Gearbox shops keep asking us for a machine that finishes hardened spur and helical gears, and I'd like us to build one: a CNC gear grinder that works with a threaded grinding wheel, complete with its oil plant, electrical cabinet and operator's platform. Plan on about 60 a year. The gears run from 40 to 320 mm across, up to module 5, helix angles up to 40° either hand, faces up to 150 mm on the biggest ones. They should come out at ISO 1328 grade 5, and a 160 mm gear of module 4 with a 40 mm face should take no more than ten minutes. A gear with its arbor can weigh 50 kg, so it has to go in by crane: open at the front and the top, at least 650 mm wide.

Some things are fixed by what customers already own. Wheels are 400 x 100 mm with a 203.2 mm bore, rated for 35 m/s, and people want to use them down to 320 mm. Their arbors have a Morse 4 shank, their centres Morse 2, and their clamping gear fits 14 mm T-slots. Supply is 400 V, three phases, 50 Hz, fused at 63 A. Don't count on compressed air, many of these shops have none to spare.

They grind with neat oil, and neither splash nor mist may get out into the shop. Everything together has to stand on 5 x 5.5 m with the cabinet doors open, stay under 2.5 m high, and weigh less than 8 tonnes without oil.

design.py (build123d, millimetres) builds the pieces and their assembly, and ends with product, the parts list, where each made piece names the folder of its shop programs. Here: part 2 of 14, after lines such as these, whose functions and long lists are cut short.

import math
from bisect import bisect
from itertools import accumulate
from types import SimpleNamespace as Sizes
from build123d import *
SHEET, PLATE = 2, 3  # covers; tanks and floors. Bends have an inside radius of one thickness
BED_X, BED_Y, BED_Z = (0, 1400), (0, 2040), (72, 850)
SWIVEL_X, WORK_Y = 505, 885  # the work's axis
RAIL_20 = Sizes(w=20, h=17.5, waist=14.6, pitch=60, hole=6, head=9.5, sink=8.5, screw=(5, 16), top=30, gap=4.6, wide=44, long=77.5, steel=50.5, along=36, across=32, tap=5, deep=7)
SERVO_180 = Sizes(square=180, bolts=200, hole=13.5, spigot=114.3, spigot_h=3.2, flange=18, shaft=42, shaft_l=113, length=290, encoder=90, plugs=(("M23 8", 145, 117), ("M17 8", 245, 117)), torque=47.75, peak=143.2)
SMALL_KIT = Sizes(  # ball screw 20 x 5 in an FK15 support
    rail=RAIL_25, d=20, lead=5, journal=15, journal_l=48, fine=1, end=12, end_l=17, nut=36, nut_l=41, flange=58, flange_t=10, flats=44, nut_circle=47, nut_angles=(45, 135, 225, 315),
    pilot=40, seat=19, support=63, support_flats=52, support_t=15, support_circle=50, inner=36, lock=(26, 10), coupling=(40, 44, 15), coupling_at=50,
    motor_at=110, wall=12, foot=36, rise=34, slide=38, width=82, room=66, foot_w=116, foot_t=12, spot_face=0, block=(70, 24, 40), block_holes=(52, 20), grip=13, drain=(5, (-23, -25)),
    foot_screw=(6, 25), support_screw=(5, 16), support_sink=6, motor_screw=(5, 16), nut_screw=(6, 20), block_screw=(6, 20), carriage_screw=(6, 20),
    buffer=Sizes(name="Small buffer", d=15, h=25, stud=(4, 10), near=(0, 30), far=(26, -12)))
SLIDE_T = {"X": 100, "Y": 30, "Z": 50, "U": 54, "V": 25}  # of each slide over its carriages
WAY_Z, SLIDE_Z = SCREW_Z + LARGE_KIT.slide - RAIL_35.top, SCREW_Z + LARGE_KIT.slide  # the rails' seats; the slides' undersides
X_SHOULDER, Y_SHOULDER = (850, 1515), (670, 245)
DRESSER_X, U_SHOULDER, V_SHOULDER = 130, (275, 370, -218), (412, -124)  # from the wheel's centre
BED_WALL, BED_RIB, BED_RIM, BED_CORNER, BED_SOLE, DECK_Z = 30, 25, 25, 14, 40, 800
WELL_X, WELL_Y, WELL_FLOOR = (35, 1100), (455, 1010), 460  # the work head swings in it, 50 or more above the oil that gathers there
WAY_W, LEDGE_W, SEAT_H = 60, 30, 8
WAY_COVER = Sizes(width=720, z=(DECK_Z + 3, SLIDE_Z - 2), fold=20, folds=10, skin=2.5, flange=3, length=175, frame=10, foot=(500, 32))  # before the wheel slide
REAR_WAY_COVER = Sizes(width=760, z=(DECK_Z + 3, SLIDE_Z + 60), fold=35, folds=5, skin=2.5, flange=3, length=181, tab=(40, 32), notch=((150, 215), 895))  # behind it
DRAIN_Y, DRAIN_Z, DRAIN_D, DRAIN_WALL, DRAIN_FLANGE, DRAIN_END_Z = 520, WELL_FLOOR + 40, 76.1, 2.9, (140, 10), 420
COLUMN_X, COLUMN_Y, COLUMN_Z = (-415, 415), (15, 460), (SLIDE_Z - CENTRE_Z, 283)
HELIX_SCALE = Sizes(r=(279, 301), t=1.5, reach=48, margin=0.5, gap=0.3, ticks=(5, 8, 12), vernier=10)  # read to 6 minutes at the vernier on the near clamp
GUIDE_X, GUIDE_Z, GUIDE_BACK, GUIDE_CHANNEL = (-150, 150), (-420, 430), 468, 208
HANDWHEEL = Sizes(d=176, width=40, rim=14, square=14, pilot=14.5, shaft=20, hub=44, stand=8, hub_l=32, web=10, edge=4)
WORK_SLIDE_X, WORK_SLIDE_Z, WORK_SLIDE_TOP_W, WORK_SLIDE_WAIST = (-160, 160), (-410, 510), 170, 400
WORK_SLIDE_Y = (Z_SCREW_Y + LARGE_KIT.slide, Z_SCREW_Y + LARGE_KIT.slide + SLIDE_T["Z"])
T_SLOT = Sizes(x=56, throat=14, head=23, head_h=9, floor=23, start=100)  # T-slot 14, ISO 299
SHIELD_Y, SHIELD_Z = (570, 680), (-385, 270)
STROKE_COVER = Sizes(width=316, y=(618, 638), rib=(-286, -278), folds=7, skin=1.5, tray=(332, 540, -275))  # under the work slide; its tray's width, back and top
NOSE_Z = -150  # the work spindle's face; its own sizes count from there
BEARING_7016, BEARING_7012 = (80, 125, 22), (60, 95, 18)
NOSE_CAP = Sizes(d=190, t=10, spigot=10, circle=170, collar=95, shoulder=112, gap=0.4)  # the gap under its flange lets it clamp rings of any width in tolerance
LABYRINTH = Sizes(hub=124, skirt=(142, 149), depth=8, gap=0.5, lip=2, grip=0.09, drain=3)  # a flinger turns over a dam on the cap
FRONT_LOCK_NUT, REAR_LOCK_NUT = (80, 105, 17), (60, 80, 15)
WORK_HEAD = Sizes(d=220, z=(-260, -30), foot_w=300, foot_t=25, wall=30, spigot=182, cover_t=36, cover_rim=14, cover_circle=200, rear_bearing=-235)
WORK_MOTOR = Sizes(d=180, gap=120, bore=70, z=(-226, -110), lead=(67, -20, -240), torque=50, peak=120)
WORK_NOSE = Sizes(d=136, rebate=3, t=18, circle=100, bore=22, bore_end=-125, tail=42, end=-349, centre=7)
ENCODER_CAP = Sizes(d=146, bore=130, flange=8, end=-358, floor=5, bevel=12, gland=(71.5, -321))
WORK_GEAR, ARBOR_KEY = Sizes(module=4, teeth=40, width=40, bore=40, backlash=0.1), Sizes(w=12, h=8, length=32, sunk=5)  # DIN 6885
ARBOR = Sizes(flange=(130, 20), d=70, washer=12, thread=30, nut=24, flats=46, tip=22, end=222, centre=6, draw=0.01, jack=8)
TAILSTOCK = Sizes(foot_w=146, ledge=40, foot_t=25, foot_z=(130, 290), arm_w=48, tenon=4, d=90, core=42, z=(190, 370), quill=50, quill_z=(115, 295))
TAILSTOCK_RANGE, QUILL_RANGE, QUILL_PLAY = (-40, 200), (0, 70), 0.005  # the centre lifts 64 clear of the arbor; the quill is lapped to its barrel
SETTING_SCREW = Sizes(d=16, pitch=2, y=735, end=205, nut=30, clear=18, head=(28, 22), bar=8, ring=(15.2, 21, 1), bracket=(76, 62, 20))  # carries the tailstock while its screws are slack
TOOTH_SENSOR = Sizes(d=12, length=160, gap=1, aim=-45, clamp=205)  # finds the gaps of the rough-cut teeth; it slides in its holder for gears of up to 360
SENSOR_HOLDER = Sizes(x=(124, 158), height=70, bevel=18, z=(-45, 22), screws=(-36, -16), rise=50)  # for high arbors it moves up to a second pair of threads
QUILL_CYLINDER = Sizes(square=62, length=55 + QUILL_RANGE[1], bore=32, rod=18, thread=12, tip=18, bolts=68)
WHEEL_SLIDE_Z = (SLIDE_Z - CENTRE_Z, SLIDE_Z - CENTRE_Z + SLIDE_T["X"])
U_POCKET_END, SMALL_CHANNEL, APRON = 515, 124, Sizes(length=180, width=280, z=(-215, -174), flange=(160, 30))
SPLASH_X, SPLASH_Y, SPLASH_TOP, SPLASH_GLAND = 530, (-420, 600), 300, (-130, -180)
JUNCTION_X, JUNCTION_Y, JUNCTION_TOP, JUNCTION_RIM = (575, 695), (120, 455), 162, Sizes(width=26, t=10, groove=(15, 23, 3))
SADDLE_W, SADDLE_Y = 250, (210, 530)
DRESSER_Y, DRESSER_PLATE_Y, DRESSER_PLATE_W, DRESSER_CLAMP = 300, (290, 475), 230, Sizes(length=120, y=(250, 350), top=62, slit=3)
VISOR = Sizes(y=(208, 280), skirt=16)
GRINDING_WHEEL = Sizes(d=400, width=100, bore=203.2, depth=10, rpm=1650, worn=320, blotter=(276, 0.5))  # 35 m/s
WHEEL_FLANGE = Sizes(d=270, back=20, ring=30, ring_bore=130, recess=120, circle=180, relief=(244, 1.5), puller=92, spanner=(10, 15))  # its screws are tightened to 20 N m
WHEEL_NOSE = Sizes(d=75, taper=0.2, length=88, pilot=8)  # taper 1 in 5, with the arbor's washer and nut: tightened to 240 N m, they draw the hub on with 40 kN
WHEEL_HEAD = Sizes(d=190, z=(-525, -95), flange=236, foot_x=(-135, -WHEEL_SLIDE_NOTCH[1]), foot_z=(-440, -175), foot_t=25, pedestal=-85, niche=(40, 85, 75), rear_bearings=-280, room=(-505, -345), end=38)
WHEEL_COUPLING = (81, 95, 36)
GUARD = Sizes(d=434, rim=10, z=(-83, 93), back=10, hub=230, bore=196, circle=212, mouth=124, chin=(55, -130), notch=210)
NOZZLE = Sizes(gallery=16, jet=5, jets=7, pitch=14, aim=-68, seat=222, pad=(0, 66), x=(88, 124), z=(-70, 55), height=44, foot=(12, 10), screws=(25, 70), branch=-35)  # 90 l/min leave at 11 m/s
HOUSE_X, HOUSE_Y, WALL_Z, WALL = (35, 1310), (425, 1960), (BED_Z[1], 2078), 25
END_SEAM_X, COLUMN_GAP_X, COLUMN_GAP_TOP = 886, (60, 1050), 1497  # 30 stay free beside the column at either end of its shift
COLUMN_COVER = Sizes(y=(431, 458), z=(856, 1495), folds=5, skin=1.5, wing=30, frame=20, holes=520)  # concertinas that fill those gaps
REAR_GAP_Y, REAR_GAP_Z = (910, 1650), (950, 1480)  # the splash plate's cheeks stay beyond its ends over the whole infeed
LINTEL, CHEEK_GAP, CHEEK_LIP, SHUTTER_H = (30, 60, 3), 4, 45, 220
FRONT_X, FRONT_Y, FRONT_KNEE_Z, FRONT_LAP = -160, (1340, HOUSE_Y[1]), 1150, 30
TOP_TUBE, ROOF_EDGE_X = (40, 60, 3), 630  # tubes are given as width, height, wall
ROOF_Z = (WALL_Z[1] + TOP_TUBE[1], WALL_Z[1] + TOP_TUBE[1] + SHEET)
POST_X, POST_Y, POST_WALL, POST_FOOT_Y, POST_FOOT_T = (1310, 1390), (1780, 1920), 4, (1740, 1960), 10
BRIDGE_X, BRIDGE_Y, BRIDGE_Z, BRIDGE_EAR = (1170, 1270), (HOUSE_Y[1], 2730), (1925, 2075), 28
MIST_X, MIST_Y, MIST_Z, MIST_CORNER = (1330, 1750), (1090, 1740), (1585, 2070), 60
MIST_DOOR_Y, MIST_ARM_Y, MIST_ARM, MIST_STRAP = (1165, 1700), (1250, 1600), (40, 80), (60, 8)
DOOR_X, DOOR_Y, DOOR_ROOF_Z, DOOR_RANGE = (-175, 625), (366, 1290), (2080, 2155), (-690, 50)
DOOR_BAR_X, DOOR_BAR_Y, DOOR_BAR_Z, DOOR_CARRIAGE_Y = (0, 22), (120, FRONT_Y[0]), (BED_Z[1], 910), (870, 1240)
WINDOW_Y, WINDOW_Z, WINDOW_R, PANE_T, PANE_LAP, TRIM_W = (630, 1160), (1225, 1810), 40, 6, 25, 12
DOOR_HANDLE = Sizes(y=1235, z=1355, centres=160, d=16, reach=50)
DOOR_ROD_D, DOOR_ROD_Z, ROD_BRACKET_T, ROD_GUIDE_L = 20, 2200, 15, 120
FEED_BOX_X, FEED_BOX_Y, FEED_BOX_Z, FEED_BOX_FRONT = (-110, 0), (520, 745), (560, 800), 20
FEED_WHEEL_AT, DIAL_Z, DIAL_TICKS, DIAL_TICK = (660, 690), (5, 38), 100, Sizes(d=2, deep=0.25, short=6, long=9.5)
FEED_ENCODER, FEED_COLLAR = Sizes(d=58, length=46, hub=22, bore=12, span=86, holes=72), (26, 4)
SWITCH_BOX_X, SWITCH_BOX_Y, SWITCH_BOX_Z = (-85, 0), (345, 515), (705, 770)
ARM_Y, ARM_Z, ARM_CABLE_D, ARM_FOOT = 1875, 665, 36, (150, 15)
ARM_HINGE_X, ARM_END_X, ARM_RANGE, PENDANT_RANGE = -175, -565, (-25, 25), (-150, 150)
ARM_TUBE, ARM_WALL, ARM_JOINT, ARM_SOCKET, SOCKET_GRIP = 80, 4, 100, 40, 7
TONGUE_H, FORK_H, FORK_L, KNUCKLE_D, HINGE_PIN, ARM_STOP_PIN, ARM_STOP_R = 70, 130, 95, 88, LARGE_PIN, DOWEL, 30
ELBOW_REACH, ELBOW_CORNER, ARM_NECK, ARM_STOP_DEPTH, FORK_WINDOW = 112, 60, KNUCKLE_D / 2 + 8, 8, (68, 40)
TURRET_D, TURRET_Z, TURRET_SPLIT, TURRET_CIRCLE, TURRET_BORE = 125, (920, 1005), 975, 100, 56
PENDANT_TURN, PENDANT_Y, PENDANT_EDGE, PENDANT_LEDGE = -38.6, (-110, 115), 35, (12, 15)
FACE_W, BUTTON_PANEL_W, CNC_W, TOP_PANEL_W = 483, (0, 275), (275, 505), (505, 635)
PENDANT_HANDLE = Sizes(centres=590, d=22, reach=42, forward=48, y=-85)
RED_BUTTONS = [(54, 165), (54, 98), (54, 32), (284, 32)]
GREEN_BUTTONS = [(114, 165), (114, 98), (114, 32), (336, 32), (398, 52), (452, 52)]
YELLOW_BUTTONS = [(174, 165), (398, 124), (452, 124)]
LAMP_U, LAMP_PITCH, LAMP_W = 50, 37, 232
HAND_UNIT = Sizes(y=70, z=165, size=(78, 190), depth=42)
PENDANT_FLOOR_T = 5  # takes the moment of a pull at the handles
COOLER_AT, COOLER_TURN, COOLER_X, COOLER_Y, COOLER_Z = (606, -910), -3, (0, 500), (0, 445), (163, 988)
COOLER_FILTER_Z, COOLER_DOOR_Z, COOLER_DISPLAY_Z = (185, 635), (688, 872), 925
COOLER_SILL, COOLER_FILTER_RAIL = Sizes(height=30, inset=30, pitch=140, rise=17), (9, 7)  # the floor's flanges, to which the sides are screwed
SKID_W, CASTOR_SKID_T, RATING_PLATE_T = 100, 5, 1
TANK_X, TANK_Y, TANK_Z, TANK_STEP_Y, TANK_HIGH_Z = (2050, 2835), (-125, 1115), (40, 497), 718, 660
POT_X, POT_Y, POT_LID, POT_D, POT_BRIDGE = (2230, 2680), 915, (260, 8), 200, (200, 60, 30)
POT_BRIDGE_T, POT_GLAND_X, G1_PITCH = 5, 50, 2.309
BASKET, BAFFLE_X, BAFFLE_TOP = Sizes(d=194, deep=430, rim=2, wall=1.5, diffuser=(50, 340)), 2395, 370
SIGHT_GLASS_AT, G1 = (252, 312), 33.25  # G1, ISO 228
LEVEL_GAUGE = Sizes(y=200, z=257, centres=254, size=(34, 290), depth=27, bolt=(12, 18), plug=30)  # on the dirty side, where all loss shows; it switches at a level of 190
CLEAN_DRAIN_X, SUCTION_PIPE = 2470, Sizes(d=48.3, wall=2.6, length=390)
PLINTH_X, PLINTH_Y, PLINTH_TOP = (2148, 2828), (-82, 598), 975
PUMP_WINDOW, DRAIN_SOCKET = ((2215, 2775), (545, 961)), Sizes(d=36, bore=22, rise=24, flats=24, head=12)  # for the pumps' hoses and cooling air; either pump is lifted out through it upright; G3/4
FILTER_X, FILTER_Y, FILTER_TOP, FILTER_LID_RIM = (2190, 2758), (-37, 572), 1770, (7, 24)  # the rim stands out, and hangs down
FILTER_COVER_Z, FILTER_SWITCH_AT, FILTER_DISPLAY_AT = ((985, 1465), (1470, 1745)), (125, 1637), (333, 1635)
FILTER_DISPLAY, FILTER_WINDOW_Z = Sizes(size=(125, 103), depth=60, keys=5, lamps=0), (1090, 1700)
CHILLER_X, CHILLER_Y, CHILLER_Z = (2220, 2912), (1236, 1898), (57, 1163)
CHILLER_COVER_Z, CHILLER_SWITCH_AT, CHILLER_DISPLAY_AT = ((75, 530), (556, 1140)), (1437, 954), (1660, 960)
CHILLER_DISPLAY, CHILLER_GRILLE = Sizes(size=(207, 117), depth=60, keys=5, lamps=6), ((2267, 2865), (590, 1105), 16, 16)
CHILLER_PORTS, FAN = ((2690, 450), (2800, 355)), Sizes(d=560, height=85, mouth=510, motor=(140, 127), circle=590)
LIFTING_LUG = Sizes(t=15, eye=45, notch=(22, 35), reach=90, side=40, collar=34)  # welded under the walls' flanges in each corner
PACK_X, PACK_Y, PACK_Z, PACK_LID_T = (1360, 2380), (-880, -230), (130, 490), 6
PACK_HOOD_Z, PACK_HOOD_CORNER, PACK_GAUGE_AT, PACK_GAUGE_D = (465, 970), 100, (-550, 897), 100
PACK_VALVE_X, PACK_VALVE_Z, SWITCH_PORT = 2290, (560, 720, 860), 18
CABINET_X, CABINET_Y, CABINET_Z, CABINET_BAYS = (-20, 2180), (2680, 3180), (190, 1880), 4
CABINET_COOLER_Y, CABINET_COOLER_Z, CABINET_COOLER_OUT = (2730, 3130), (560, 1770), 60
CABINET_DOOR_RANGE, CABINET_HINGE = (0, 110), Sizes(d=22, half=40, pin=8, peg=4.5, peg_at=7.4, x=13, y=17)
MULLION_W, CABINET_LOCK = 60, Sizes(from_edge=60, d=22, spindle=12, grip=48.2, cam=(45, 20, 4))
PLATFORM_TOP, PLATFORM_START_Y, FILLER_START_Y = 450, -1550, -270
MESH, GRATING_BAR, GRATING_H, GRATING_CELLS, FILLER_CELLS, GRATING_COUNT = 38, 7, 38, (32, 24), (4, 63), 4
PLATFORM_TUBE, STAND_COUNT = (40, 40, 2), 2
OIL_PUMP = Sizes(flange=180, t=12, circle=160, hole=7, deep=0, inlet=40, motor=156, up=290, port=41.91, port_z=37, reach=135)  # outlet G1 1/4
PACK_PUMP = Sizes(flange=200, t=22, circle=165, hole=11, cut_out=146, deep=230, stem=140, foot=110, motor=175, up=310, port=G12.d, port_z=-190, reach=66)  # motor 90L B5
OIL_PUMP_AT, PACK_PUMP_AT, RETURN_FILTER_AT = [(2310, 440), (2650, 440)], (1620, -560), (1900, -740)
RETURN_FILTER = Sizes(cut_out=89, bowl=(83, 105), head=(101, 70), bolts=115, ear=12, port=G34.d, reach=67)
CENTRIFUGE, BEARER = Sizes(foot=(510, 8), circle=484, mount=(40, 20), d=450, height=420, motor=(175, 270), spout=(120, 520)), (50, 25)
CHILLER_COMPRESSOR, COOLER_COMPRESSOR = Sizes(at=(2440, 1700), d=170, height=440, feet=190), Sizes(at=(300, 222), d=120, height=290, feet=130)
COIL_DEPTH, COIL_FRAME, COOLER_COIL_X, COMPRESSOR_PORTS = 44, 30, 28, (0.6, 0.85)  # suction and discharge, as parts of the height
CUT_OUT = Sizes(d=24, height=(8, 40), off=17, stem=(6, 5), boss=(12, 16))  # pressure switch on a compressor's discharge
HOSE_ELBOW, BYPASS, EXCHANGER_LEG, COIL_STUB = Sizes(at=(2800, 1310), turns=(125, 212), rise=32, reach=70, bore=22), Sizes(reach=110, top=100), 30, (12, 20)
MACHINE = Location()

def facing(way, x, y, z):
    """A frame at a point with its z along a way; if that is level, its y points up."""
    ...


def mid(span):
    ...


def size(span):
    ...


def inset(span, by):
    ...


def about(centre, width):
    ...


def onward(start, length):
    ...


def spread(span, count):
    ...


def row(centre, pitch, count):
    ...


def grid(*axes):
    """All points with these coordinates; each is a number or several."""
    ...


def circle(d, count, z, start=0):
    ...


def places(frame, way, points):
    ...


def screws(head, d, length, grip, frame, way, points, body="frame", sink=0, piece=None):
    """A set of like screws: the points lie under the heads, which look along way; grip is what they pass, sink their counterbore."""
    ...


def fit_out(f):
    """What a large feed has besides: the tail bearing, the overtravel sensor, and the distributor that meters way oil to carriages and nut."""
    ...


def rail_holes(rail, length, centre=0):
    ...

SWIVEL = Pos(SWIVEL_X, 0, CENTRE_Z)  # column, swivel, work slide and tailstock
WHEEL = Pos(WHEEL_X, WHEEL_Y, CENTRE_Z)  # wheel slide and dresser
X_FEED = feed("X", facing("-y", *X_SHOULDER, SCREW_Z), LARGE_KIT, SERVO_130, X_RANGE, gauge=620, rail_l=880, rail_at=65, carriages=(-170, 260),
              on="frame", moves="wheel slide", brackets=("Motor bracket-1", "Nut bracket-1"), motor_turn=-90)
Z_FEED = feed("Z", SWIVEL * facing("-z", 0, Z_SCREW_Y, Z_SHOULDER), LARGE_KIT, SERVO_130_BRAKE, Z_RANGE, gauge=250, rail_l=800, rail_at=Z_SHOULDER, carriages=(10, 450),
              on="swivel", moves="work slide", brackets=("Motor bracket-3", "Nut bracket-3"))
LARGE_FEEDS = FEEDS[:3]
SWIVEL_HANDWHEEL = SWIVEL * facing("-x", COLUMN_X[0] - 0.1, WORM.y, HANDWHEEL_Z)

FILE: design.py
WORK = SWIVEL * Pos(0, WORK_Y, NOSE_Z)
WORK_CAP = WORK * Pos(0, 0, WORK_HEAD.z[1])


def back_to_back(frame, z):
    return [frame * Pos(0, 0, z), frame * Pos(0, 0, z) * Rot(180, 0, 0)]


PAIR_Z = -NOSE_CAP.spigot - BEARING_7016[2]  # between the two front bearings, from the housing's face
PAIR_END = PAIR_Z - BEARING_7016[2]
SKIRT_EDGE = NOSE_CAP.t + 1  # of a flinger, from the housing's face
LABYRINTH_ROOF = SKIRT_EDGE + LABYRINTH.depth
WORK_BEARINGS = back_to_back(WORK_CAP, PAIR_Z)
WORK_REAR_BEARINGS = back_to_back(WORK, WORK_HEAD.rear_bearing - BEARING_7012[2])
WORK_NUT_Z = WORK_HEAD.rear_bearing - 2 * BEARING_7012[2] - REAR_LOCK_NUT[2]
WORK_THREADS = [(WORK_MOTOR.z[1], WORK_HEAD.z[1] + PAIR_END + 2), inset(onward(WORK_NUT_Z, REAR_LOCK_NUT[2]), -2)]
WORK_COVER_Z = WORK_HEAD.z[0] - WORK_HEAD.cover_t
WORK_ENCODER = WORK * Pos(0, 0, WORK_COVER_Z)
WORK_RIM_Z = WORK_HEAD.z[0] - WORK_HEAD.cover_rim
ENCODER_GLAND = WORK * facing("+x", ENCODER_CAP.gland[0], 0, ENCODER_CAP.gland[1])
WORK_FOOT_Y = WORK_SLIDE_Y[1] - WORK_Y
GEAR_SEAT = -NOSE_Z - WORK_GEAR.width / 2
GEAR_TOP = GEAR_SEAT + WORK_GEAR.width
ARBOR_THREAD = inset(onward(GEAR_TOP + ARBOR.washer, ARBOR.nut), -4)
WORK_CAP_SCREWS = screws("Cap", 6, 20, NOSE_CAP.t, WORK_CAP, "+z", circle(NOSE_CAP.circle, 6, NOSE_CAP.t), "work slide")
WORK_COVER_SCREWS = screws("Cap", 5, 35, WORK_HEAD.cover_rim + ENCODER_CAP.flange, WORK, "-z", circle(WORK_HEAD.cover_circle, 6, WORK_RIM_Z - ENCODER_CAP.flange, 30), "work slide")
WORK_ENCODER_SCREWS = screws("Button", 5, 8, 1, WORK_ENCODER, "-z", circle(110, 2, -1), "work slide")
WORK_HEAD_SCREWS = screws("Cap", 12, 45, WORK_HEAD.foot_t, WORK, "+y", grid(about(0, 254), WORK_FOOT_Y + WORK_HEAD.foot_t, (-235, -150, -70)), "work slide")
ARBOR_SCREWS = screws("Cap", 8, 30, ARBOR.flange[1], WORK, "+z", circle(WORK_NOSE.circle + 10, 4, ARBOR.flange[1], 45), "work spindle")
TAILSTOCK_BOLTS = grid((-T_SLOT.x, T_SLOT.x), WORK_SLIDE_Y[1] + TAILSTOCK.foot_t, inset(TAILSTOCK.foot_z, 25))
TAILSTOCK_SCREWS = screws("Cap", 12, 45, TAILSTOCK.foot_t, SWIVEL, "+y", TAILSTOCK_BOLTS, "tailstock")
T_NUTS = places(SWIVEL, "+y", grid((-T_SLOT.x, T_SLOT.x), WORK_SLIDE_Y[1] - T_SLOT.floor + T_SLOT.head_h, mid(TAILSTOCK.foot_z)))
TAILSTOCK_STOP = screws("Cap", 6, 20, 0, SWIVEL, "+y", [(0, WORK_SLIDE_Y[1], TAILSTOCK.foot_z[0] + TAILSTOCK_RANGE[0] - 5)], "work slide")
SETTING_BRACKET_Z, SETTING_NUT_Z = onward(TAILSTOCK.foot_z[1] + TAILSTOCK_RANGE[1], SETTING_SCREW.bracket[2]), TAILSTOCK.foot_z[1] - 6 - SETTING_SCREW.nut
SETTING_SCREW_PLACE = SWIVEL * Pos(0, SETTING_SCREW.y, SETTING_BRACKET_Z[1])
RING_FACE, SETTING_THREAD = -SETTING_SCREW.bracket[2] - 0.2, (SETTING_SCREW.end - SETTING_BRACKET_Z[1], -SETTING_SCREW.bracket[2] - 5)
SETTING_BRACKET_SCREWS = screws("Cap", 8, 30, 16, SWIVEL, "+y", grid(about(0, 48), WORK_SLIDE_Y[1] + 16, mid(SETTING_BRACKET_Z)), "work slide", SETTING_SCREW.bracket[1] - 16)
QUILL = SWIVEL * Pos(0, WORK_Y, TAILSTOCK.quill_z[0])
QUILL_TOP = SWIVEL * Pos(0, WORK_Y, TAILSTOCK.z[1])
QUILL_SCREWS = screws("Cap", 6, 25, 15, QUILL_TOP, "+z", circle(QUILL_CYLINDER.bolts, 4, 15, 45), "tailstock", QUILL_CYLINDER.length - 15)
TOOTH_LINE = SWIVEL * Pos(0, WORK_Y, 0) * Rot(0, 0, TOOTH_SENSOR.aim) * facing("+x", 0, 0, 0)  # its z runs out from the work's axis
TOOTH_PLACE = TOOTH_LINE * Pos(0, 0, WORK_GEAR.module * (WORK_GEAR.teeth + 2) / 2 + TOOTH_SENSOR.gap)
TOOTH_CLAMP = TOOTH_LINE * facing("+y", 0, SENSOR_HOLDER.z[1], TOOTH_SENSOR.clamp)
SENSOR_HOLDER_SCREWS = screws("Cap", 5, 35, 24, SWIVEL, "+y", grid(SENSOR_HOLDER.x[1] - 10, WORK_SLIDE_Y[1] + 24, SENSOR_HOLDER.screws), "work slide", SENSOR_HOLDER.height - 24)

SWIVEL_HANDWHEEL_SCREW = screws("Cap", 6, 20, 4, SWIVEL_HANDWHEEL, "+z", [(0, 0, HANDWHEEL.hub_l + 4)], "swivel handwheel")

SPINDLE = WHEEL * facing("-x", 0, 0, 0)  # its x points to the work, its y up
WHEEL_CAP = SPINDLE * Pos(0, 0, WHEEL_HEAD.z[1])
WHEEL_MOTOR = SPINDLE * Pos(0, 0, WHEEL_HEAD.z[0])
WHEEL_BEARINGS, WHEEL_REAR_BEARINGS = back_to_back(WHEEL_CAP, PAIR_Z), back_to_back(SPINDLE, WHEEL_HEAD.rear_bearings - BEARING_7012[2])
REAR_NUT_Z = WHEEL_HEAD.rear_bearings - 2 * BEARING_7012[2] - REAR_LOCK_NUT[2]
WHEEL_THREADS = [inset(onward(WHEEL_HEAD.z[1] + PAIR_END, -FRONT_LOCK_NUT[2]), -2), inset(onward(REAR_NUT_Z, REAR_LOCK_NUT[2]), -2)]
WHEEL_COUPLING_Z = WHEEL_HEAD.z[0] + SERVO_180.shaft_l - WHEEL_COUPLING[2]
WHEEL_FACE = GRINDING_WHEEL.width / 2
BLOTTER_FACE = WHEEL_FACE + GRINDING_WHEEL.blotter[1]
HUB_BACK = -WHEEL_FACE - WHEEL_FLANGE.back
HUB_SEAT = HUB_BACK + WHEEL_NOSE.length + 2
WHEEL_NUT_Z = HUB_SEAT + ARBOR.washer
NOSE_THREAD = (HUB_BACK + WHEEL_NOSE.length + WHEEL_NOSE.pilot, WHEEL_NUT_Z + ARBOR.nut + 1)
SLIDE_TOP = WHEEL_SLIDE_Z[1]
SADDLE_Z = onward(U_SHOULDER[2] + SMALL_KIT.slide, SLIDE_T["U"])
DRESSER_PLATE_Z = onward(V_SHOULDER[1] + SMALL_KIT.slide, SLIDE_T["V"])
DRESSER = WHEEL * facing("-x", 0, DRESSER_Y, 0)
NOZZLE_ROOT = Vector(polar(GRINDING_WHEEL.d / 2 - GRINDING_WHEEL.depth, 90 + NOZZLE.aim))  # the jets graze the thread's root here, and run on into the mesh
NOZZLE_GALLERY = (round(NOZZLE_ROOT.X + (NOZZLE.seat + 20 - NOZZLE_ROOT.Y) / math.tan(math.radians(NOZZLE.aim))), NOZZLE.seat + 20)
NOZZLE_JETS, NOZZLE_TOP = row(0, NOZZLE.pitch, NOZZLE.jets), NOZZLE.seat + NOZZLE.height
WHEEL_FOOT_X, WHEEL_FOOT_Z = inset(WHEEL_HEAD.foot_x, 20), spread(inset(WHEEL_HEAD.foot_z, 25), 3)
WHEEL_CAP_SCREWS = screws("Cap", 6, 20, NOSE_CAP.t, WHEEL_CAP, "+z", circle(NOSE_CAP.circle, 6, NOSE_CAP.t), "wheel slide")
WHEEL_HEAD_SCREWS = screws("Cap", 12, 45, WHEEL_HEAD.foot_t, SPINDLE, "+y", grid(WHEEL_FOOT_X, SLIDE_TOP + WHEEL_HEAD.foot_t, WHEEL_FOOT_Z), "wheel slide")
WHEEL_MOTOR_SCREWS = screws("Cap", 12, 45, SERVO_180.flange, WHEEL_MOTOR, "-z", circle(SERVO_180.bolts, 4, -SERVO_180.flange, 45), "wheel slide")
FLANGE_SCREWS = screws("Cap", 10, 35, 20, SPINDLE, "+z", circle(WHEEL_FLANGE.circle, 8, WHEEL_FACE + 16), "wheel spindle", WHEEL_FLANGE.ring - 16)
GUARD_SCREWS = screws("Cap", 6, 25, 15, WHEEL_CAP, "+z", circle(GUARD.circle, 6, 15, 30), "wheel slide", 7)
GUARD_COVER_SCREWS = screws("Button", 6, 12, PLATE, SPINDLE, "+z", [(*polar((GUARD.d - GUARD.rim) / 2, a), GUARD.z[1] + PLATE) for a in (65, 100, 140, -85, -140)], "wheel slide")
NOZZLE_SCREWS = screws("Cap", 6, 20, NOZZLE.foot[1], SPINDLE, "+y", grid(NOZZLE.screws[0], NOZZLE.seat + NOZZLE.foot[1], about(0, NOZZLE.screws[1])), "wheel slide")
SPLASH_SCREWS = screws("Button", 6, 12, SHEET, WHEEL, "+z", grid(SPLASH_X + 18, (-95, 115, 340, 570), SLIDE_TOP + SHEET), "wheel slide")
JUNCTION_SCREWS = screws("Button", 6, 12, SHEET, WHEEL, "+z", grid(mid(JUNCTION_X) + 25, inset(JUNCTION_Y, 70), SLIDE_TOP + SHEET), "wheel slide")
DRESSER_CLAMP_SCREWS = screws("Cap", 8, 30, 16.5, WHEEL, "+y", grid(about(DRESSER_X, 70), DRESSER_Y + 15, DRESSER_CLAMP.top - 15), "dresser head", 35)
VISOR_SCREWS = screws("Button", 6, 12, SHEET, WHEEL, "-z", grid(about(DRESSER_X, 80), VISOR.y[1] - 12, DRESSER_PLATE_Z[0] - SHEET), "dresser head")

JUNCTION_LID_SCREWS = screws("Button", 5, 8, SHEET, WHEEL, "+x", [(JUNCTION_X[1] + SHEET, *p) for p in (*grid(inset(JUNCTION_Y, 8), inset((SLIDE_TOP, JUNCTION_TOP), 70)), (mid(JUNCTION_Y), JUNCTION_TOP - 8))], "wheel slide")


def frame_sides(x, y, z):
    """Places of the mitred tubes of a level frame: the pair along x, and the pair along y."""
    return ([Pos(mid(x), y[0], z), Pos(mid(x), y[1], z) * Rot(0, 0, 180)], [Pos(x[0], mid(y), z) * Rot(0, 0, -90), Pos(x[1], mid(y), z) * Rot(0, 0, 90)])


REAR_ROOF_X, FRONT_ROOF_X = (ROOF_EDGE_X, HOUSE_X[1]), (FRONT_X, ROOF_EDGE_X)
REAR_ROOF_TUBES, FRONT_ROOF_TUBES = frame_sides(REAR_ROOF_X, HOUSE_Y, WALL_Z[1]), frame_sides(FRONT_ROOF_X, FRONT_Y, WALL_Z[1])
(END_LINE, FAR_LINE), REAR_LINE = inset(HOUSE_Y, 15), HOUSE_X[1] - 15  # of the screws in the walls' flanges
REAR_FIXINGS, FAR_FIXINGS = grid(REAR_LINE, spread(inset(HOUSE_Y, 80), 4)), grid(spread(inset(HOUSE_X, 80), 3), FAR_LINE)
END_FIXINGS = grid((49, 1085, 1250), END_LINE)
WALL_FOOT_SCREWS = screws("Button", 6, 12, SHEET, MACHINE, "+z", [(*p, WALL_Z[0] + SHEET) for p in END_FIXINGS + REAR_FIXINGS + FAR_FIXINGS])
END_FEET, REAR_FEET, FAR_FEET = [WALL_FOOT_SCREWS.names[a:b] for a, b in ((0, len(END_FIXINGS)), (len(END_FIXINGS), -len(FAR_FIXINGS)), (-len(FAR_FIXINGS), None))]
WALL_TOP_SCREWS = [screws("Button", 5, 8, SHEET, MACHINE, "-z", [(*p, WALL_Z[1] - SHEET) for p in wall])
                   for wall in (grid((690, 850, 920, 1250), END_LINE), REAR_FIXINGS, FAR_FIXINGS, grid(FRONT_X + 15, inset(FRONT_Y, 80)))]
WALL_SEAM_SCREWS = screws("Tapping", 4.2, 13, SHEET, MACHINE, "-x", grid(END_SEAM_X - SHEET, END_LINE, (1560, 2000)))
FRONT_PANEL_SCREWS = screws("Button", 6, 12, SHEET, MACHINE, "-x", grid(-SHEET, spread(inset(FRONT_Y, 40), 3), BED_Z[1] - FRONT_LAP / 2))
ROOF_SCREWS = screws("Button", 5, 8, SHEET, MACHINE, "+z", grid(inset(REAR_ROOF_X, 20), (700, 1750), ROOF_Z[1]) + grid(FRONT_X + 20, inset(FRONT_Y, 80), ROOF_Z[1]))
WINGS = [Pos(SWIVEL_X + x, COLUMN_Y[1], mid(COLUMN_COVER.z)) * Rot(0, turn, 0) for x, turn in zip(COLUMN_X, (180, 0))]
JAMBS = [Pos(x, HOUSE_Y[0] + SHEET, mid(COLUMN_COVER.z)) * Rot(0, turn, 0) for x, turn in zip(COLUMN_GAP_X, (180, 0))]
COLUMN_COVER_X = [(COLUMN_GAP_X[0], SWIVEL_X + COLUMN_X[0] - 2 * SHEET), (SWIVEL_X + COLUMN_X[1] + 2 * SHEET, COLUMN_GAP_X[1])]
WING_HOLES_Z = about(mid(COLUMN_COVER.z), COLUMN_COVER.holes)
WING_SCREWS = screws("Button", 6, 12, SHEET, MACHINE, "+y", grid(about(SWIVEL_X, size(COLUMN_X) - 36), COLUMN_Y[1] + SHEET, WING_HOLES_Z), "column")
JAMB_SCREWS = screws("Tapping", 4.2, 13, SHEET, MACHINE, "-y", grid(inset(COLUMN_GAP_X, -12), HOUSE_Y[0], WING_HOLES_Z))
POST_SCREWS = screws("Cap", 10, 35, POST_FOOT_T, MACHINE, "+z", grid(inset(POST_X, 18), inset(POST_FOOT_Y, 18), BED_Z[1] + POST_FOOT_T))
BRIDGE_SCREWS = screws("Tapping", 4.2, 13, PLATE, MACHINE, "+y", grid(inset(BRIDGE_X, -BRIDGE_EAR / 2), BRIDGE_Y[0] + PLATE, mid(BRIDGE_Z)))
MIST_ARM_Z = onward(MIST_Z[0], -MIST_ARM[1])
MIST_HANGERS = [Pos(0, y, 0) for y in MIST_ARM_Y]
MIST_SCREWS = screws("Cap", 8, 30, PLATE, MACHINE, "-z", grid(inset(MIST_X, 90), MIST_ARM_Y, MIST_Z[0] - PLATE))
MIST_STRAP_Z, LINTEL_Z = (REAR_GAP_Z[1] + 10, ROOF_Z[0] - 10), onward(REAR_GAP_Z[1], LINTEL[1])
STRAP_SCREWS = screws("Cap", 6, 20, MIST_STRAP[1], MACHINE, "+x", grid(HOUSE_X[1] + MIST_STRAP[1], MIST_ARM_Y, WALL_Z[1] + TOP_TUBE[1] / 2))
LINTEL_SCREW = screws("Button", 6, 12, LINTEL[2] + SHEET, MACHINE, "-x", [(HOUSE_X[1] - SHEET - LINTEL[2], POST_Y[0] + 16, mid(LINTEL_Z))], sink=LINTEL[0] - LINTEL[2])
POST_FACE_SCREWS = screws("Button", 6, 12, 0, MACHINE, "+x", grid(POST_X[1], about(mid(POST_Y), 82), 1257))  # they blank the threads for an accessory bracket

LEAF_X, DOOR_FOOT_Z, DOOR_ROD_X = DOOR_X[0] + SHEET, DOOR_BAR_Z[1] + RAIL_20.top, ROOF_EDGE_X + TOP_TUBE[0] / 2
DOOR_RAIL, *DOOR_CARRIAGES = [Pos(mid(DOOR_BAR_X), y, DOOR_BAR_Z[1]) * Rot(0, 0, 90) for y in (mid(DOOR_BAR_Y), *DOOR_CARRIAGE_Y)]
DOOR_BAR_SCREWS = screws("Cap", 6, 25, 12, MACHINE, "+z", grid(mid(DOOR_BAR_X), row(mid(DOOR_BAR_Y), 5 * RAIL_20.pitch, 4), BED_Z[1] + 12), sink=size(DOOR_BAR_Z) - 12)
DOOR_RAIL_SCREWS = screws("Cap", *RAIL_20.screw, RAIL_20.h - RAIL_20.sink, DOOR_RAIL, "+z", grid(rail_holes(RAIL_20, size(DOOR_BAR_Y))[::2], 0, RAIL_20.h - RAIL_20.sink))
DOOR_FOOT_SCREWS = screws("Button", 5, 8, SHEET, MACHINE, "+z",
                          [p for y in DOOR_CARRIAGE_Y for p in grid(about(mid(DOOR_BAR_X), RAIL_20.across), about(y, RAIL_20.along), DOOR_FOOT_Z + SHEET)], "door")
DOOR_ROD_Y = (DOOR_Y[0] + 5 + ROD_BRACKET_T, DOOR_Y[1] - 10 - ROD_BRACKET_T)
ROD_BRACKETS = [Pos(0, y, 0) for y in (DOOR_ROD_Y[0] - ROD_BRACKET_T, DOOR_ROD_Y[1])]
ROD_GUIDE_Y = onward(DOOR_ROD_Y[1] + DOOR_RANGE[0], -ROD_GUIDE_L)
ROD_SCREWS = screws("Cap", 6, 25, 10, MACHINE, "+x", grid(DOOR_ROD_X + 20, inset(DOOR_ROD_Y, -ROD_BRACKET_T / 2), DOOR_ROD_Z), "door")
ROD_GUIDE_SCREWS = screws("Cap", 6, 20, 10, MACHINE, "+z", grid(DOOR_ROD_X, inset(ROD_GUIDE_Y, 25), ROOF_Z[1] + 10), sink=70)
DOOR_HANDLE_PLACE = facing("-x", LEAF_X, DOOR_HANDLE.y, DOOR_HANDLE.z)
DOOR_HANDLE_SCREWS = screws("Button", 6, 12, SHEET, DOOR_HANDLE_PLACE, "-z", grid(0, about(0, DOOR_HANDLE.centres), -SHEET), "door")

FEED_WHEEL = facing("-x", FEED_BOX_X[0], *FEED_WHEEL_AT)
FEED_ENCODER_PLACE = FEED_WHEEL * Pos(0, 0, -FEED_BOX_FRONT)
FEED_BOX_SCREWS = screws("Cap", 6, 25, 12, MACHINE, "-x", grid(-12, inset(FEED_BOX_Y, 14), inset(FEED_BOX_Z, 14)), sink=size(FEED_BOX_X) - 12)
FEED_ENCODER_SCREWS = screws("Button", 5, 8, 1, FEED_ENCODER_PLACE, "-z", circle(FEED_ENCODER.holes, 2, -1))
FEED_WHEEL_SCREW = screws("Cap", 6, 20, 4, FEED_WHEEL, "+z", [(0, 0, DIAL_Z[1] + HANDWHEEL.hub_l + 4)], "infeed handwheel")
SWITCH_BOX_SCREWS = screws("Cap", 6, 20, 8, MACHINE, "-x", grid(-8, inset(SWITCH_BOX_Y, 25), SWITCH_BOX_Z[0] + 20), sink=size(SWITCH_BOX_X) - 8)

DOOR_ROD = facing("+y", DOOR_ROD_X, DOOR_ROD_Y[0], DOOR_ROD_Z)

ARM_FOOT_PLACE, ARM_HINGE, ELBOW = facing("-x", 0, ARM_Y, ARM_Z), Pos(ARM_HINGE_X, ARM_Y, ARM_Z), Pos(ARM_END_X, ARM_Y, ARM_Z)
TURRET = Pos(ARM_END_X, ARM_Y, 0)
ARM_TUBE_X = (ARM_END_X + ELBOW_REACH - ARM_SOCKET, ARM_HINGE_X - FORK_L + ARM_SOCKET)
RISER_Z = (ARM_Z + ELBOW_REACH - ARM_SOCKET, TURRET_Z[0] + ARM_SOCKET)
ARM_SCREWS = screws("Cap", 10, 35, ARM_FOOT[1], ARM_FOOT_PLACE, "+z", grid(about(0, ARM_FOOT[0] - 26), about(0, ARM_FOOT[0] - 26), ARM_FOOT[1]), sink=4)
SOCKET_POINTS = grid(inset(ARM_TUBE_X, ARM_SOCKET / 2), ARM_Z) + grid(ARM_END_X, inset(RISER_Z, ARM_SOCKET / 2))
SOCKET_SCREWS = [screws("Button", 6, 12, SOCKET_GRIP, MACHINE, way, [(x, y, z) for x, z in SOCKET_POINTS], "pendant arm", 18)
                 for way, y in zip(("-y", "+y"), about(ARM_Y, ARM_TUBE + 2 * SOCKET_GRIP))]

PENDANT = Pos(ARM_END_X, ARM_Y, TURRET_Z[1]) * Rot(0, 0, PENDANT_TURN)
PENDANT_X, PENDANT_Z = about(0, FACE_W + 2 * PENDANT_EDGE), (0, TOP_PANEL_W[1] + 2 * PENDANT_EDGE)
PENDANT_MIDDLE = PENDANT * Pos(0, 0, mid(PENDANT_Z))
PENDANT_SIDES = [PENDANT_MIDDLE * Rot(0, turn, 0) for turn in (0, 180)]
PENDANT_CORNERS = [PENDANT * Pos(PENDANT_X[a], 0, PENDANT_Z[b]) * Rot(0, 90 * k, 0) for k, (a, b) in enumerate(((0, 0), (0, 1), (1, 1), (1, 0)))]
FACE = PENDANT * facing("-y", -FACE_W / 2, PENDANT_Y[0] + PENDANT_LEDGE[0] - PLATE, PENDANT_EDGE)
PENDANT_HANDLES = [PENDANT * facing(way, x, PENDANT_HANDLE.y, mid(PENDANT_Z)) * Rot(0, 0, turn) for way, x, turn in zip(("-x", "+x"), PENDANT_X, (0, 180))]
HAND_UNIT_PLACE = PENDANT * facing("+x", PENDANT_X[1], HAND_UNIT.y, HAND_UNIT.z)

PUSH_BUTTONS = RED_BUTTONS + GREEN_BUTTONS + YELLOW_BUTTONS
LAMPS = [(LAMP_U + k * LAMP_PITCH, LAMP_W) for k in range(9)]
LAMP_COLOURS = {"Green": (2, 3, 4), "Red": (1, 6, 8), "Amber": (0, 5, 7)}


def on_face(points):
    return [FACE * Pos(*p) for p in points]


TURRET_SCREWS = screws("Cap", 6, 20, PENDANT_FLOOR_T, PENDANT, "+z", circle(TURRET_CIRCLE, 4, PENDANT_FLOOR_T, 45), "pendant")
PENDANT_GLAND = PENDANT * facing("-z", FACE_W / 2 - 30, 0, 0)
FACE_SCREWS = screws("Button", 5, 8, PLATE, FACE, "+z", grid(inset((0, FACE_W), 7), [w for panel in (BUTTON_PANEL_W, CNC_W, TOP_PANEL_W) for w in inset(panel, 12)], 0), "pendant")
PENDANT_BACK_SCREWS = screws("Button", 5, 8, SHEET, PENDANT, "+y", grid(inset(PENDANT_X, 24), PENDANT_Y[1] + SHEET, inset(PENDANT_Z, 150)), "pendant")
PENDANT_HANDLE_SCREWS = [screws("Button", 6, 12, SHEET, place, "-z", grid(0, about(0, PENDANT_HANDLE.centres), -SHEET), "pendant") for place in PENDANT_HANDLES]

def housing(frame, x, y, z):
    """A sheet housing: two sides across y and two ends across x are welded or screwed to a floor, and a lid is screwed on."""
    fixings = grid(inset(x, 30), inset(y, 15))
    centre = frame * Pos(mid(x), mid(y), 0)
    return Sizes(frame=frame, x=x, y=y, z=z, walls=inset(z, PLATE), sides=[frame, centre * Rot(0, 0, 180) * Pos(-mid(x), -mid(y), 0)],
                 lid_screws=screws("Tapping", 4.2, 13, PLATE, frame, "+z", [(*p, z[1]) for p in fixings]))


def cut_out_port(c):
    return Pos(c.d / 2 + CUT_OUT.off, 0, COMPRESSOR_PORTS[1] * c.height + CUT_OUT.boss[1])


def probe_port(x):
    return -x.ports[0] / 2, about(EXCHANGER_LEG + x.size[1] / 2, x.ports[1])[x.probe], -x.depth / 2


def cover_screws(h, way, z, grip=SHEET):
    x = h.x[1] + grip if way == "+x" else h.x[0] - grip
    return screws("Tapping", 4.2, 13, grip, h.frame, way, grid(x, inset(h.y, WALL + 14), inset(z, 12)))


COOLER_CASTOR_X, PACK_CASTOR_X = inset(COOLER_X, 50), inset(PACK_X, 55)
COOLER = housing(Pos(*COOLER_AT) * Rot(0, 0, COOLER_TURN), COOLER_X, COOLER_Y, COOLER_Z)
COOLER_SKIDS = [COOLER.frame * Pos(0, y, 0) for y in inset(COOLER_Y, 22 + SKID_W / 2)]
COOLER_CASTORS = [skid * Pos(x, 0, 0) * Rot(0, 0, turn) for skid in COOLER_SKIDS for x, turn in zip(COOLER_CASTOR_X, (0, 180))]
COOLER_DOOR_SCREWS = cover_screws(COOLER, "-x", COOLER_DOOR_Z)
COOLER_FILTER_SCREWS = screws("Tapping", 4.2, 13, 6, COOLER.frame, "-x", grid(-6, mid(COOLER_Y), inset(COOLER_FILTER_Z, 12)))
COOLER_SIDE_SCREWS = [screws("Button", 5, 8, SHEET, side, "-y", grid(row(mid(COOLER_X), COOLER_SILL.pitch, 3), 0, COOLER_Z[0] + COOLER_SILL.rise)) for side in COOLER.sides]
COOLER_DISPLAY_PLACE = facing("-x", COOLER_X[0], mid(COOLER_Y), COOLER_DISPLAY_Z)

TANK_INSIDE = inset(TANK_X, PLATE)
POTS = [Pos(x, POT_Y, TANK_HIGH_Z + BASKET.rim) for x in POT_X]
POT_SCREWS = screws("Cap", 6, 20, POT_LID[1] + BASKET.rim, MACHINE, "+z", [tuple((pot * Pos(*p)).position) for pot in POTS for p in circle(POT_LID[0] - 28, 3, POT_LID[1])])
PLINTH_WALLS = [Pos(mid(PLINTH_X), mid(PLINTH_Y), 0) * Rot(0, 0, 90 * k) for k in range(4)]
PLINTH_FIXINGS = [tuple((wall * Pos(220, 15 - size(PLINTH_X) / 2, PLINTH_TOP + PLATE)).position) for wall in PLINTH_WALLS]
PLINTH_SCREWS = [screws("Tapping", 4.2, 13, PLATE, MACHINE, "+z", PLINTH_FIXINGS[:3]), screws("Button", 5, 8, PLATE, MACHINE, "+z", PLINTH_FIXINGS[3:])]
FILTER = housing(MACHINE, FILTER_X, FILTER_Y, (PLINTH_TOP, FILTER_TOP))
FILTER_COVER_SCREWS, FILTER_WINDOW_SCREWS = [cover_screws(FILTER, "+x", z) for z in FILTER_COVER_Z], cover_screws(FILTER, "-x", FILTER_WINDOW_Z, PANE_T)
PLINTH_BOX = Pos(PLINTH_X[0], 30, PLINTH_TOP - SWITCH_BOX_Z[1] + 20)
PLINTH_BOX_SCREWS = screws("Cap", 6, 20, 8, PLINTH_BOX, "-x", [tuple(seat.position) for seat in SWITCH_BOX_SCREWS.seats], sink=SWITCH_BOX_SCREWS.sink)
CHILLER = housing(MACHINE, CHILLER_X, CHILLER_Y, CHILLER_Z)
CHILLER_COVER_SCREWS = [cover_screws(CHILLER, "+x", z) for z in CHILLER_COVER_Z]
FAN_PLACE, EYE_POINTS = Pos(mid(CHILLER_X), mid(CHILLER_Y), CHILLER_Z[1]), grid(inset(CHILLER_X, LIFTING_LUG.eye), inset(CHILLER_Y, LIFTING_LUG.eye))
FAN_SCREWS = screws("Button", 6, 12, 4, FAN_PLACE, "+z", circle(FAN.circle, 4, 4, 45))
LIFTING_LUGS = [Pos(*p, CHILLER.walls[1] - SHEET) * Rot(0, 0, turn) for p, turn in zip(EYE_POINTS, (0, -90, 90, 180))]
SWITCH_PLACES = [facing("+x", x[1] + SHEET, *at) for x, at in ((FILTER_X, FILTER_SWITCH_AT), (CHILLER_X, CHILLER_SWITCH_AT))]
FILTER_DISPLAY_PLACE, CHILLER_DISPLAY_PLACE = [facing("+x", x[1] + SHEET, *at) for x, at in ((FILTER_X, FILTER_DISPLAY_AT), (CHILLER_X, CHILLER_DISPLAY_AT))]
HOSE_GLANDS = [*[pot * Pos(POT_GLAND_X, 0, POT_LID[1]) for pot in POTS], WHEEL * facing("+x", SPLASH_X + SHEET, *SPLASH_GLAND)]
SPLASH_GLAND_NUT = HOSE_GLANDS[2] * facing("-z", 0, 0, -SHEET)
HOSE_ELBOWS = [place * Rot(0, 0, turn) for place, turn in zip((facing("-y", CHILLER_PORTS[0][0], CHILLER_Y[0], CHILLER_PORTS[0][1]), Pos(*HOSE_ELBOW.at, CHILLER_Z[1])), HOSE_ELBOW.turns)]
BACK_NUTS = [facing("-x", TANK_INSIDE[1], *SIGHT_GLASS_AT), *[place * facing("-z", 0, 0, -t) for place, t in zip(HOSE_ELBOWS, (SHEET, PLATE))]]

PACK_TANK_X, PACK_TANK_Y = inset(PACK_X, SHEET), inset(PACK_Y, SHEET + 1)
PACK_SKIDS, VALVE_WALL_PLACE = [Pos(0, y, 0) for y in inset(PACK_Y, 100)], Pos(0, PACK_Y[1] - SHEET, 0)
PACK_CASTORS = [skid * Pos(x, 0, 0) * Rot(0, 0, 90) for skid in PACK_SKIDS for x in PACK_CASTOR_X]
PACK_HOOD_SCREWS = [screws("Button", 5, 8, SHEET, MACHINE, way, grid(x, inset(PACK_Y, 100), PACK_HOOD_Z[0] + 10)) for way, x in zip(("-x", "+x"), PACK_X)]
PACK_GAUGE, PACK_VALVES = facing("-x", PACK_X[0], *PACK_GAUGE_AT), places(MACHINE, "+y", grid(PACK_VALVE_X, PACK_Y[1], PACK_VALVE_Z))
PACK_GAUGE_SCREWS = screws("Tapping", 4.2, 13, PLATE, PACK_GAUGE, "+z", circle(PACK_GAUGE_D + 18, 3, PLATE, 90))
PACK_VALVE_SCREWS = screws("Button", 6, 12, SHEET, MACHINE, "-y", grid(about(PACK_VALVE_X, 30), PACK_Y[1] - SHEET, PACK_VALVE_Z))
TANK_DRAINS = [facing("-x", x[0], y, z[0] + DRAIN_SOCKET.rise) for x, y, z in ((TANK_X, DRAIN_Y, TANK_Z), (PACK_TANK_X, PACK_Y[1] - 60, PACK_Z))]
TANK_DRAINS.append(facing("-y", CLEAN_DRAIN_X, TANK_Y[0], TANK_Z[0] + DRAIN_SOCKET.rise))
LEVEL_PLACE, LEVEL_BOLTS = facing("-x", TANK_X[0], LEVEL_GAUGE.y, LEVEL_GAUGE.z), grid(0, about(0, LEVEL_GAUGE.centres))
LEVEL_NUTS = places(LEVEL_PLACE, "-z", [(*p, -PLATE) for p in LEVEL_BOLTS])

BAY = size(CABINET_X) / CABINET_BAYS
BAY_X, CABINET_WALL_Z = [CABINET_X[0] + k * BAY for k in range(CABINET_BAYS)], inset(CABINET_Z, PLATE)
CABINET_HALVES = [Pos(mid(CABINET_X), mid(CABINET_Y), 0) * Rot(0, 0, turn) for turn in (0, 180)]
CABINET_FIXINGS = (grid([x + BAY / 2 for x in BAY_X], CABINET_Y[0] + 15) + grid(inset(CABINET_X, 15), mid(CABINET_Y)) + grid(BAY_X[1:], CABINET_Y[1] - 15))
CABINET_ROOF_SCREWS = screws("Tapping", 4.2, 13, PLATE, MACHINE, "+z", [(*p, CABINET_Z[1]) for p in CABINET_FIXINGS])
CABINET_COOLER_SCREWS = screws("Button", 6, 12, SHEET, MACHINE, "-x", grid(CABINET_X[1] - SHEET, inset(CABINET_COOLER_Y, 15), inset(CABINET_COOLER_Z, 200)))
CABINET_DOORS = [Pos(x + CABINET_HINGE.x, CABINET_Y[1] + CABINET_HINGE.y, 0) for x in BAY_X]
CABINET_HINGES = [[door * Pos(0, 0, z) for z in inset(CABINET_Z, 250)] for door in CABINET_DOORS]
CABINET_DOOR_X, CABINET_DOOR_Y, CABINET_DOOR_Z = (CABINET_HINGE.x, BAY - CABINET_HINGE.x - 2), onward(SHEET - CABINET_HINGE.y, WALL - SHEET), inset(CABINET_Z, 2)
CABINET_LOCKS = [door * facing("+y", BAY - CABINET_HINGE.x - CABINET_LOCK.from_edge, CABINET_DOOR_Y[1] - SHEET, mid(CABINET_Z)) for door in CABINET_DOORS]

GRATING, FILLER = [[n * MESH + GRATING_BAR for n in cells] for cells in (GRATING_CELLS, FILLER_CELLS)]
PLATFORM_X, GRATING_Z = onward(-FILLER[0] - 16, -GRATING[0]), PLATFORM_TOP - GRATING_H
GRATINGS = [Pos(mid(PLATFORM_X), PLATFORM_START_Y + (k + 0.5) * GRATING[1], GRATING_Z) for k in range(GRATING_COUNT)]
STAND_L, STAND_Z = GRATING[1] * GRATING_COUNT // STAND_COUNT, GRATING_Z - PLATFORM_TUBE[1]
STAND_Y = [onward(PLATFORM_START_Y + k * STAND_L, STAND_L) for k in range(STAND_COUNT)]
STAND_TUBES = [[place for y in STAND_Y for place in frame_sides(PLATFORM_X, inset(y, 1), STAND_Z)[k]] for k in (0, 1)]
STAND_LEGS = [Pos(*p) for y in STAND_Y for p in grid(inset(PLATFORM_X, 80), inset(y, 1 + 1.5 * PLATFORM_TUBE[0])) + grid(inset(PLATFORM_X, 1.5 * PLATFORM_TUBE[0]), mid(y))]  # against the frames' inner faces
FILLER_PLACE = Pos(-FILLER[0] / 2 - 8, FILLER_START_Y + FILLER[1] / 2, GRATING_Z)
FILLER_LEGS = [FILLER_PLACE * Pos(x, y, -GRATING_Z) for x, y in grid(55, spread(about(0, FILLER[1] - 60), 3)) + grid(-55, about(0, FILLER[1] / 2))]

OIL_PUMPS, PACK_PUMP_PLACE, RETURN_FILTER_PLACE = [Pos(*p, TANK_Z[1]) * Rot(0, 0, -90) for p in OIL_PUMP_AT], *[Pos(*p, PACK_Z[1] + PACK_LID_T) for p in (PACK_PUMP_AT, RETURN_FILTER_AT)]
CENTRIFUGE_PLACE = Pos(mid(FILTER_X), mid(FILTER_Y), PLINTH_TOP + PLATE + CENTRIFUGE.mount[1])
COMPRESSORS = [h.frame * Pos(*c.at, h.walls[0]) for h, c in ((CHILLER, CHILLER_COMPRESSOR), (COOLER, COOLER_COMPRESSOR))]
CHILLER_COIL, COOLER_COIL = (size(CHILLER_GRILLE[0]), size(CHILLER_GRILLE[1]) + 2 * COIL_FRAME), (size(COOLER_Y) - 100, COOLER_FILTER_Z[1] - COOLER.walls[0])
CHILLER_COILS = [side * facing("+y", mid(CHILLER_GRILLE[0]), CHILLER_Y[0] + SHEET, mid(CHILLER_GRILLE[1])) for side in CHILLER.sides]
COOLER_COIL_PLACE = COOLER.frame * facing("+x", COOLER_COIL_X, mid(COOLER_Y), COOLER.walls[0] + COOLER_COIL[1] / 2)
OIL_PUMP_SCREWS = [screws("Cap", 6, 20, OIL_PUMP.t, place, "+z", circle(OIL_PUMP.circle, 4, OIL_PUMP.t, 45)) for place in OIL_PUMPS]
PACK_PUMP_SCREWS = screws("Cap", 10, 35, PACK_PUMP.t, PACK_PUMP_PLACE, "+z", circle(PACK_PUMP.circle, 4, PACK_PUMP.t, 45))
RETURN_FILTER_SCREWS = screws("Cap", 8, 30, RETURN_FILTER.ear, RETURN_FILTER_PLACE, "+z", circle(RETURN_FILTER.bolts, 2, RETURN_FILTER.ear, 90), sink=RETURN_FILTER.head[1])
CENTRIFUGE_SCREWS = screws("Cap", 12, 45, CENTRIFUGE.foot[1] + CENTRIFUGE.mount[1] + PLATE, CENTRIFUGE_PLACE, "+z", circle(CENTRIFUGE.circle, 4, CENTRIFUGE.foot[1], 45))
BEARERS = [Pos(0, seat.position.Y, PLINTH_TOP) for seat in CENTRIFUGE_SCREWS.seats[::2]]
COMPRESSOR_SCREWS = [screws("Cap", 6, 25, 20, place, "+z", grid(about(0, c.feet), about(0, c.feet), 20)) for place, c in zip(COMPRESSORS, (CHILLER_COMPRESSOR, COOLER_COMPRESSOR))]
CHILLER_COIL_SCREWS = [screws("Button", 6, 12, SHEET, place, "-z", grid(about(0, CHILLER_COIL[0] - COIL_FRAME), about(0, CHILLER_COIL[1] - COIL_FRAME), -SHEET)) for place in CHILLER_COILS]
COOLER_COIL_SCREWS = screws("Button", 6, 12, PLATE, COOLER.frame, "-z", grid(COOLER_COIL_X + COIL_DEPTH / 2, about(mid(COOLER_Y), 160), COOLER_Z[0]))

for large in LARGE_FEEDS:
    fit_out(large)
COVER_PLACE = Pos(X_SHOULDER[0], WELL_Y[1], 0)
COVER_PLATE_SCREWS = screws("Button", 6, 12, PLATE, COVER_PLACE, "+z", grid(about(0, WAY_COVER.foot[0] - 60), WAY_COVER.foot[1] - 12, DECK_Z + PLATE))
COVER_FRAME_SCREWS = screws("Cap", 6, 25, 15, COVER_PLACE, "+z", grid(about(0, X_FEED.gauge), WAY_COVER.length + WAY_COVER.frame / 2, SLIDE_Z + 15), "wheel slide", SLIDE_T["X"] - 15)
REAR_COVER_PLACE = Pos(X_SHOULDER[0], HOUSE_Y[1] - LEDGE_W - PLATE - 1 - REAR_WAY_COVER.length, 0)
REAR_COVER_SCREWS = screws("Button", 6, 12, PLATE, REAR_COVER_PLACE, "+z", grid(about(0, REAR_WAY_COVER.width + REAR_WAY_COVER.tab[0] + 10), REAR_WAY_COVER.length - 17, DECK_Z + PLATE))
SHIELDS = [SWIVEL * Pos(x, 0, mid(SHIELD_Z)) * Rot(0, turn, 0) for x, turn in zip(WORK_SLIDE_X, (180, 0))]
SHIELD_SCREWS = [screws("Button", 6, 12, SHEET, place, "+x", grid(SHEET, mid(WORK_SLIDE_Y), about(0, 420)), "work slide") for place in SHIELDS]
STROKE_TRAY_SCREWS = screws("Button", 6, 12, SHEET, SWIVEL, "-z", grid(about(0, Z_FEED.gauge), STROKE_COVER.tray[1] + 15, GUIDE_Z[0] - SHEET), "swivel")
APRONS = [WHEEL * Pos(x, U_SHOULDER[1], 0) * Rot(0, 0, turn) for x, turn in zip(about(DRESSER_X, SADDLE_W), (180, 0))]
APRON_SCREWS = [screws("Button", 6, 12, SHEET, place, "+x", grid(SHEET, about(0, APRON.flange[0] - 40), APRON.z[1] + 18), "dresser saddle") for place in APRONS]
VERNIER_R = HELIX_SCALE.r[1] + HELIX_SCALE.gap
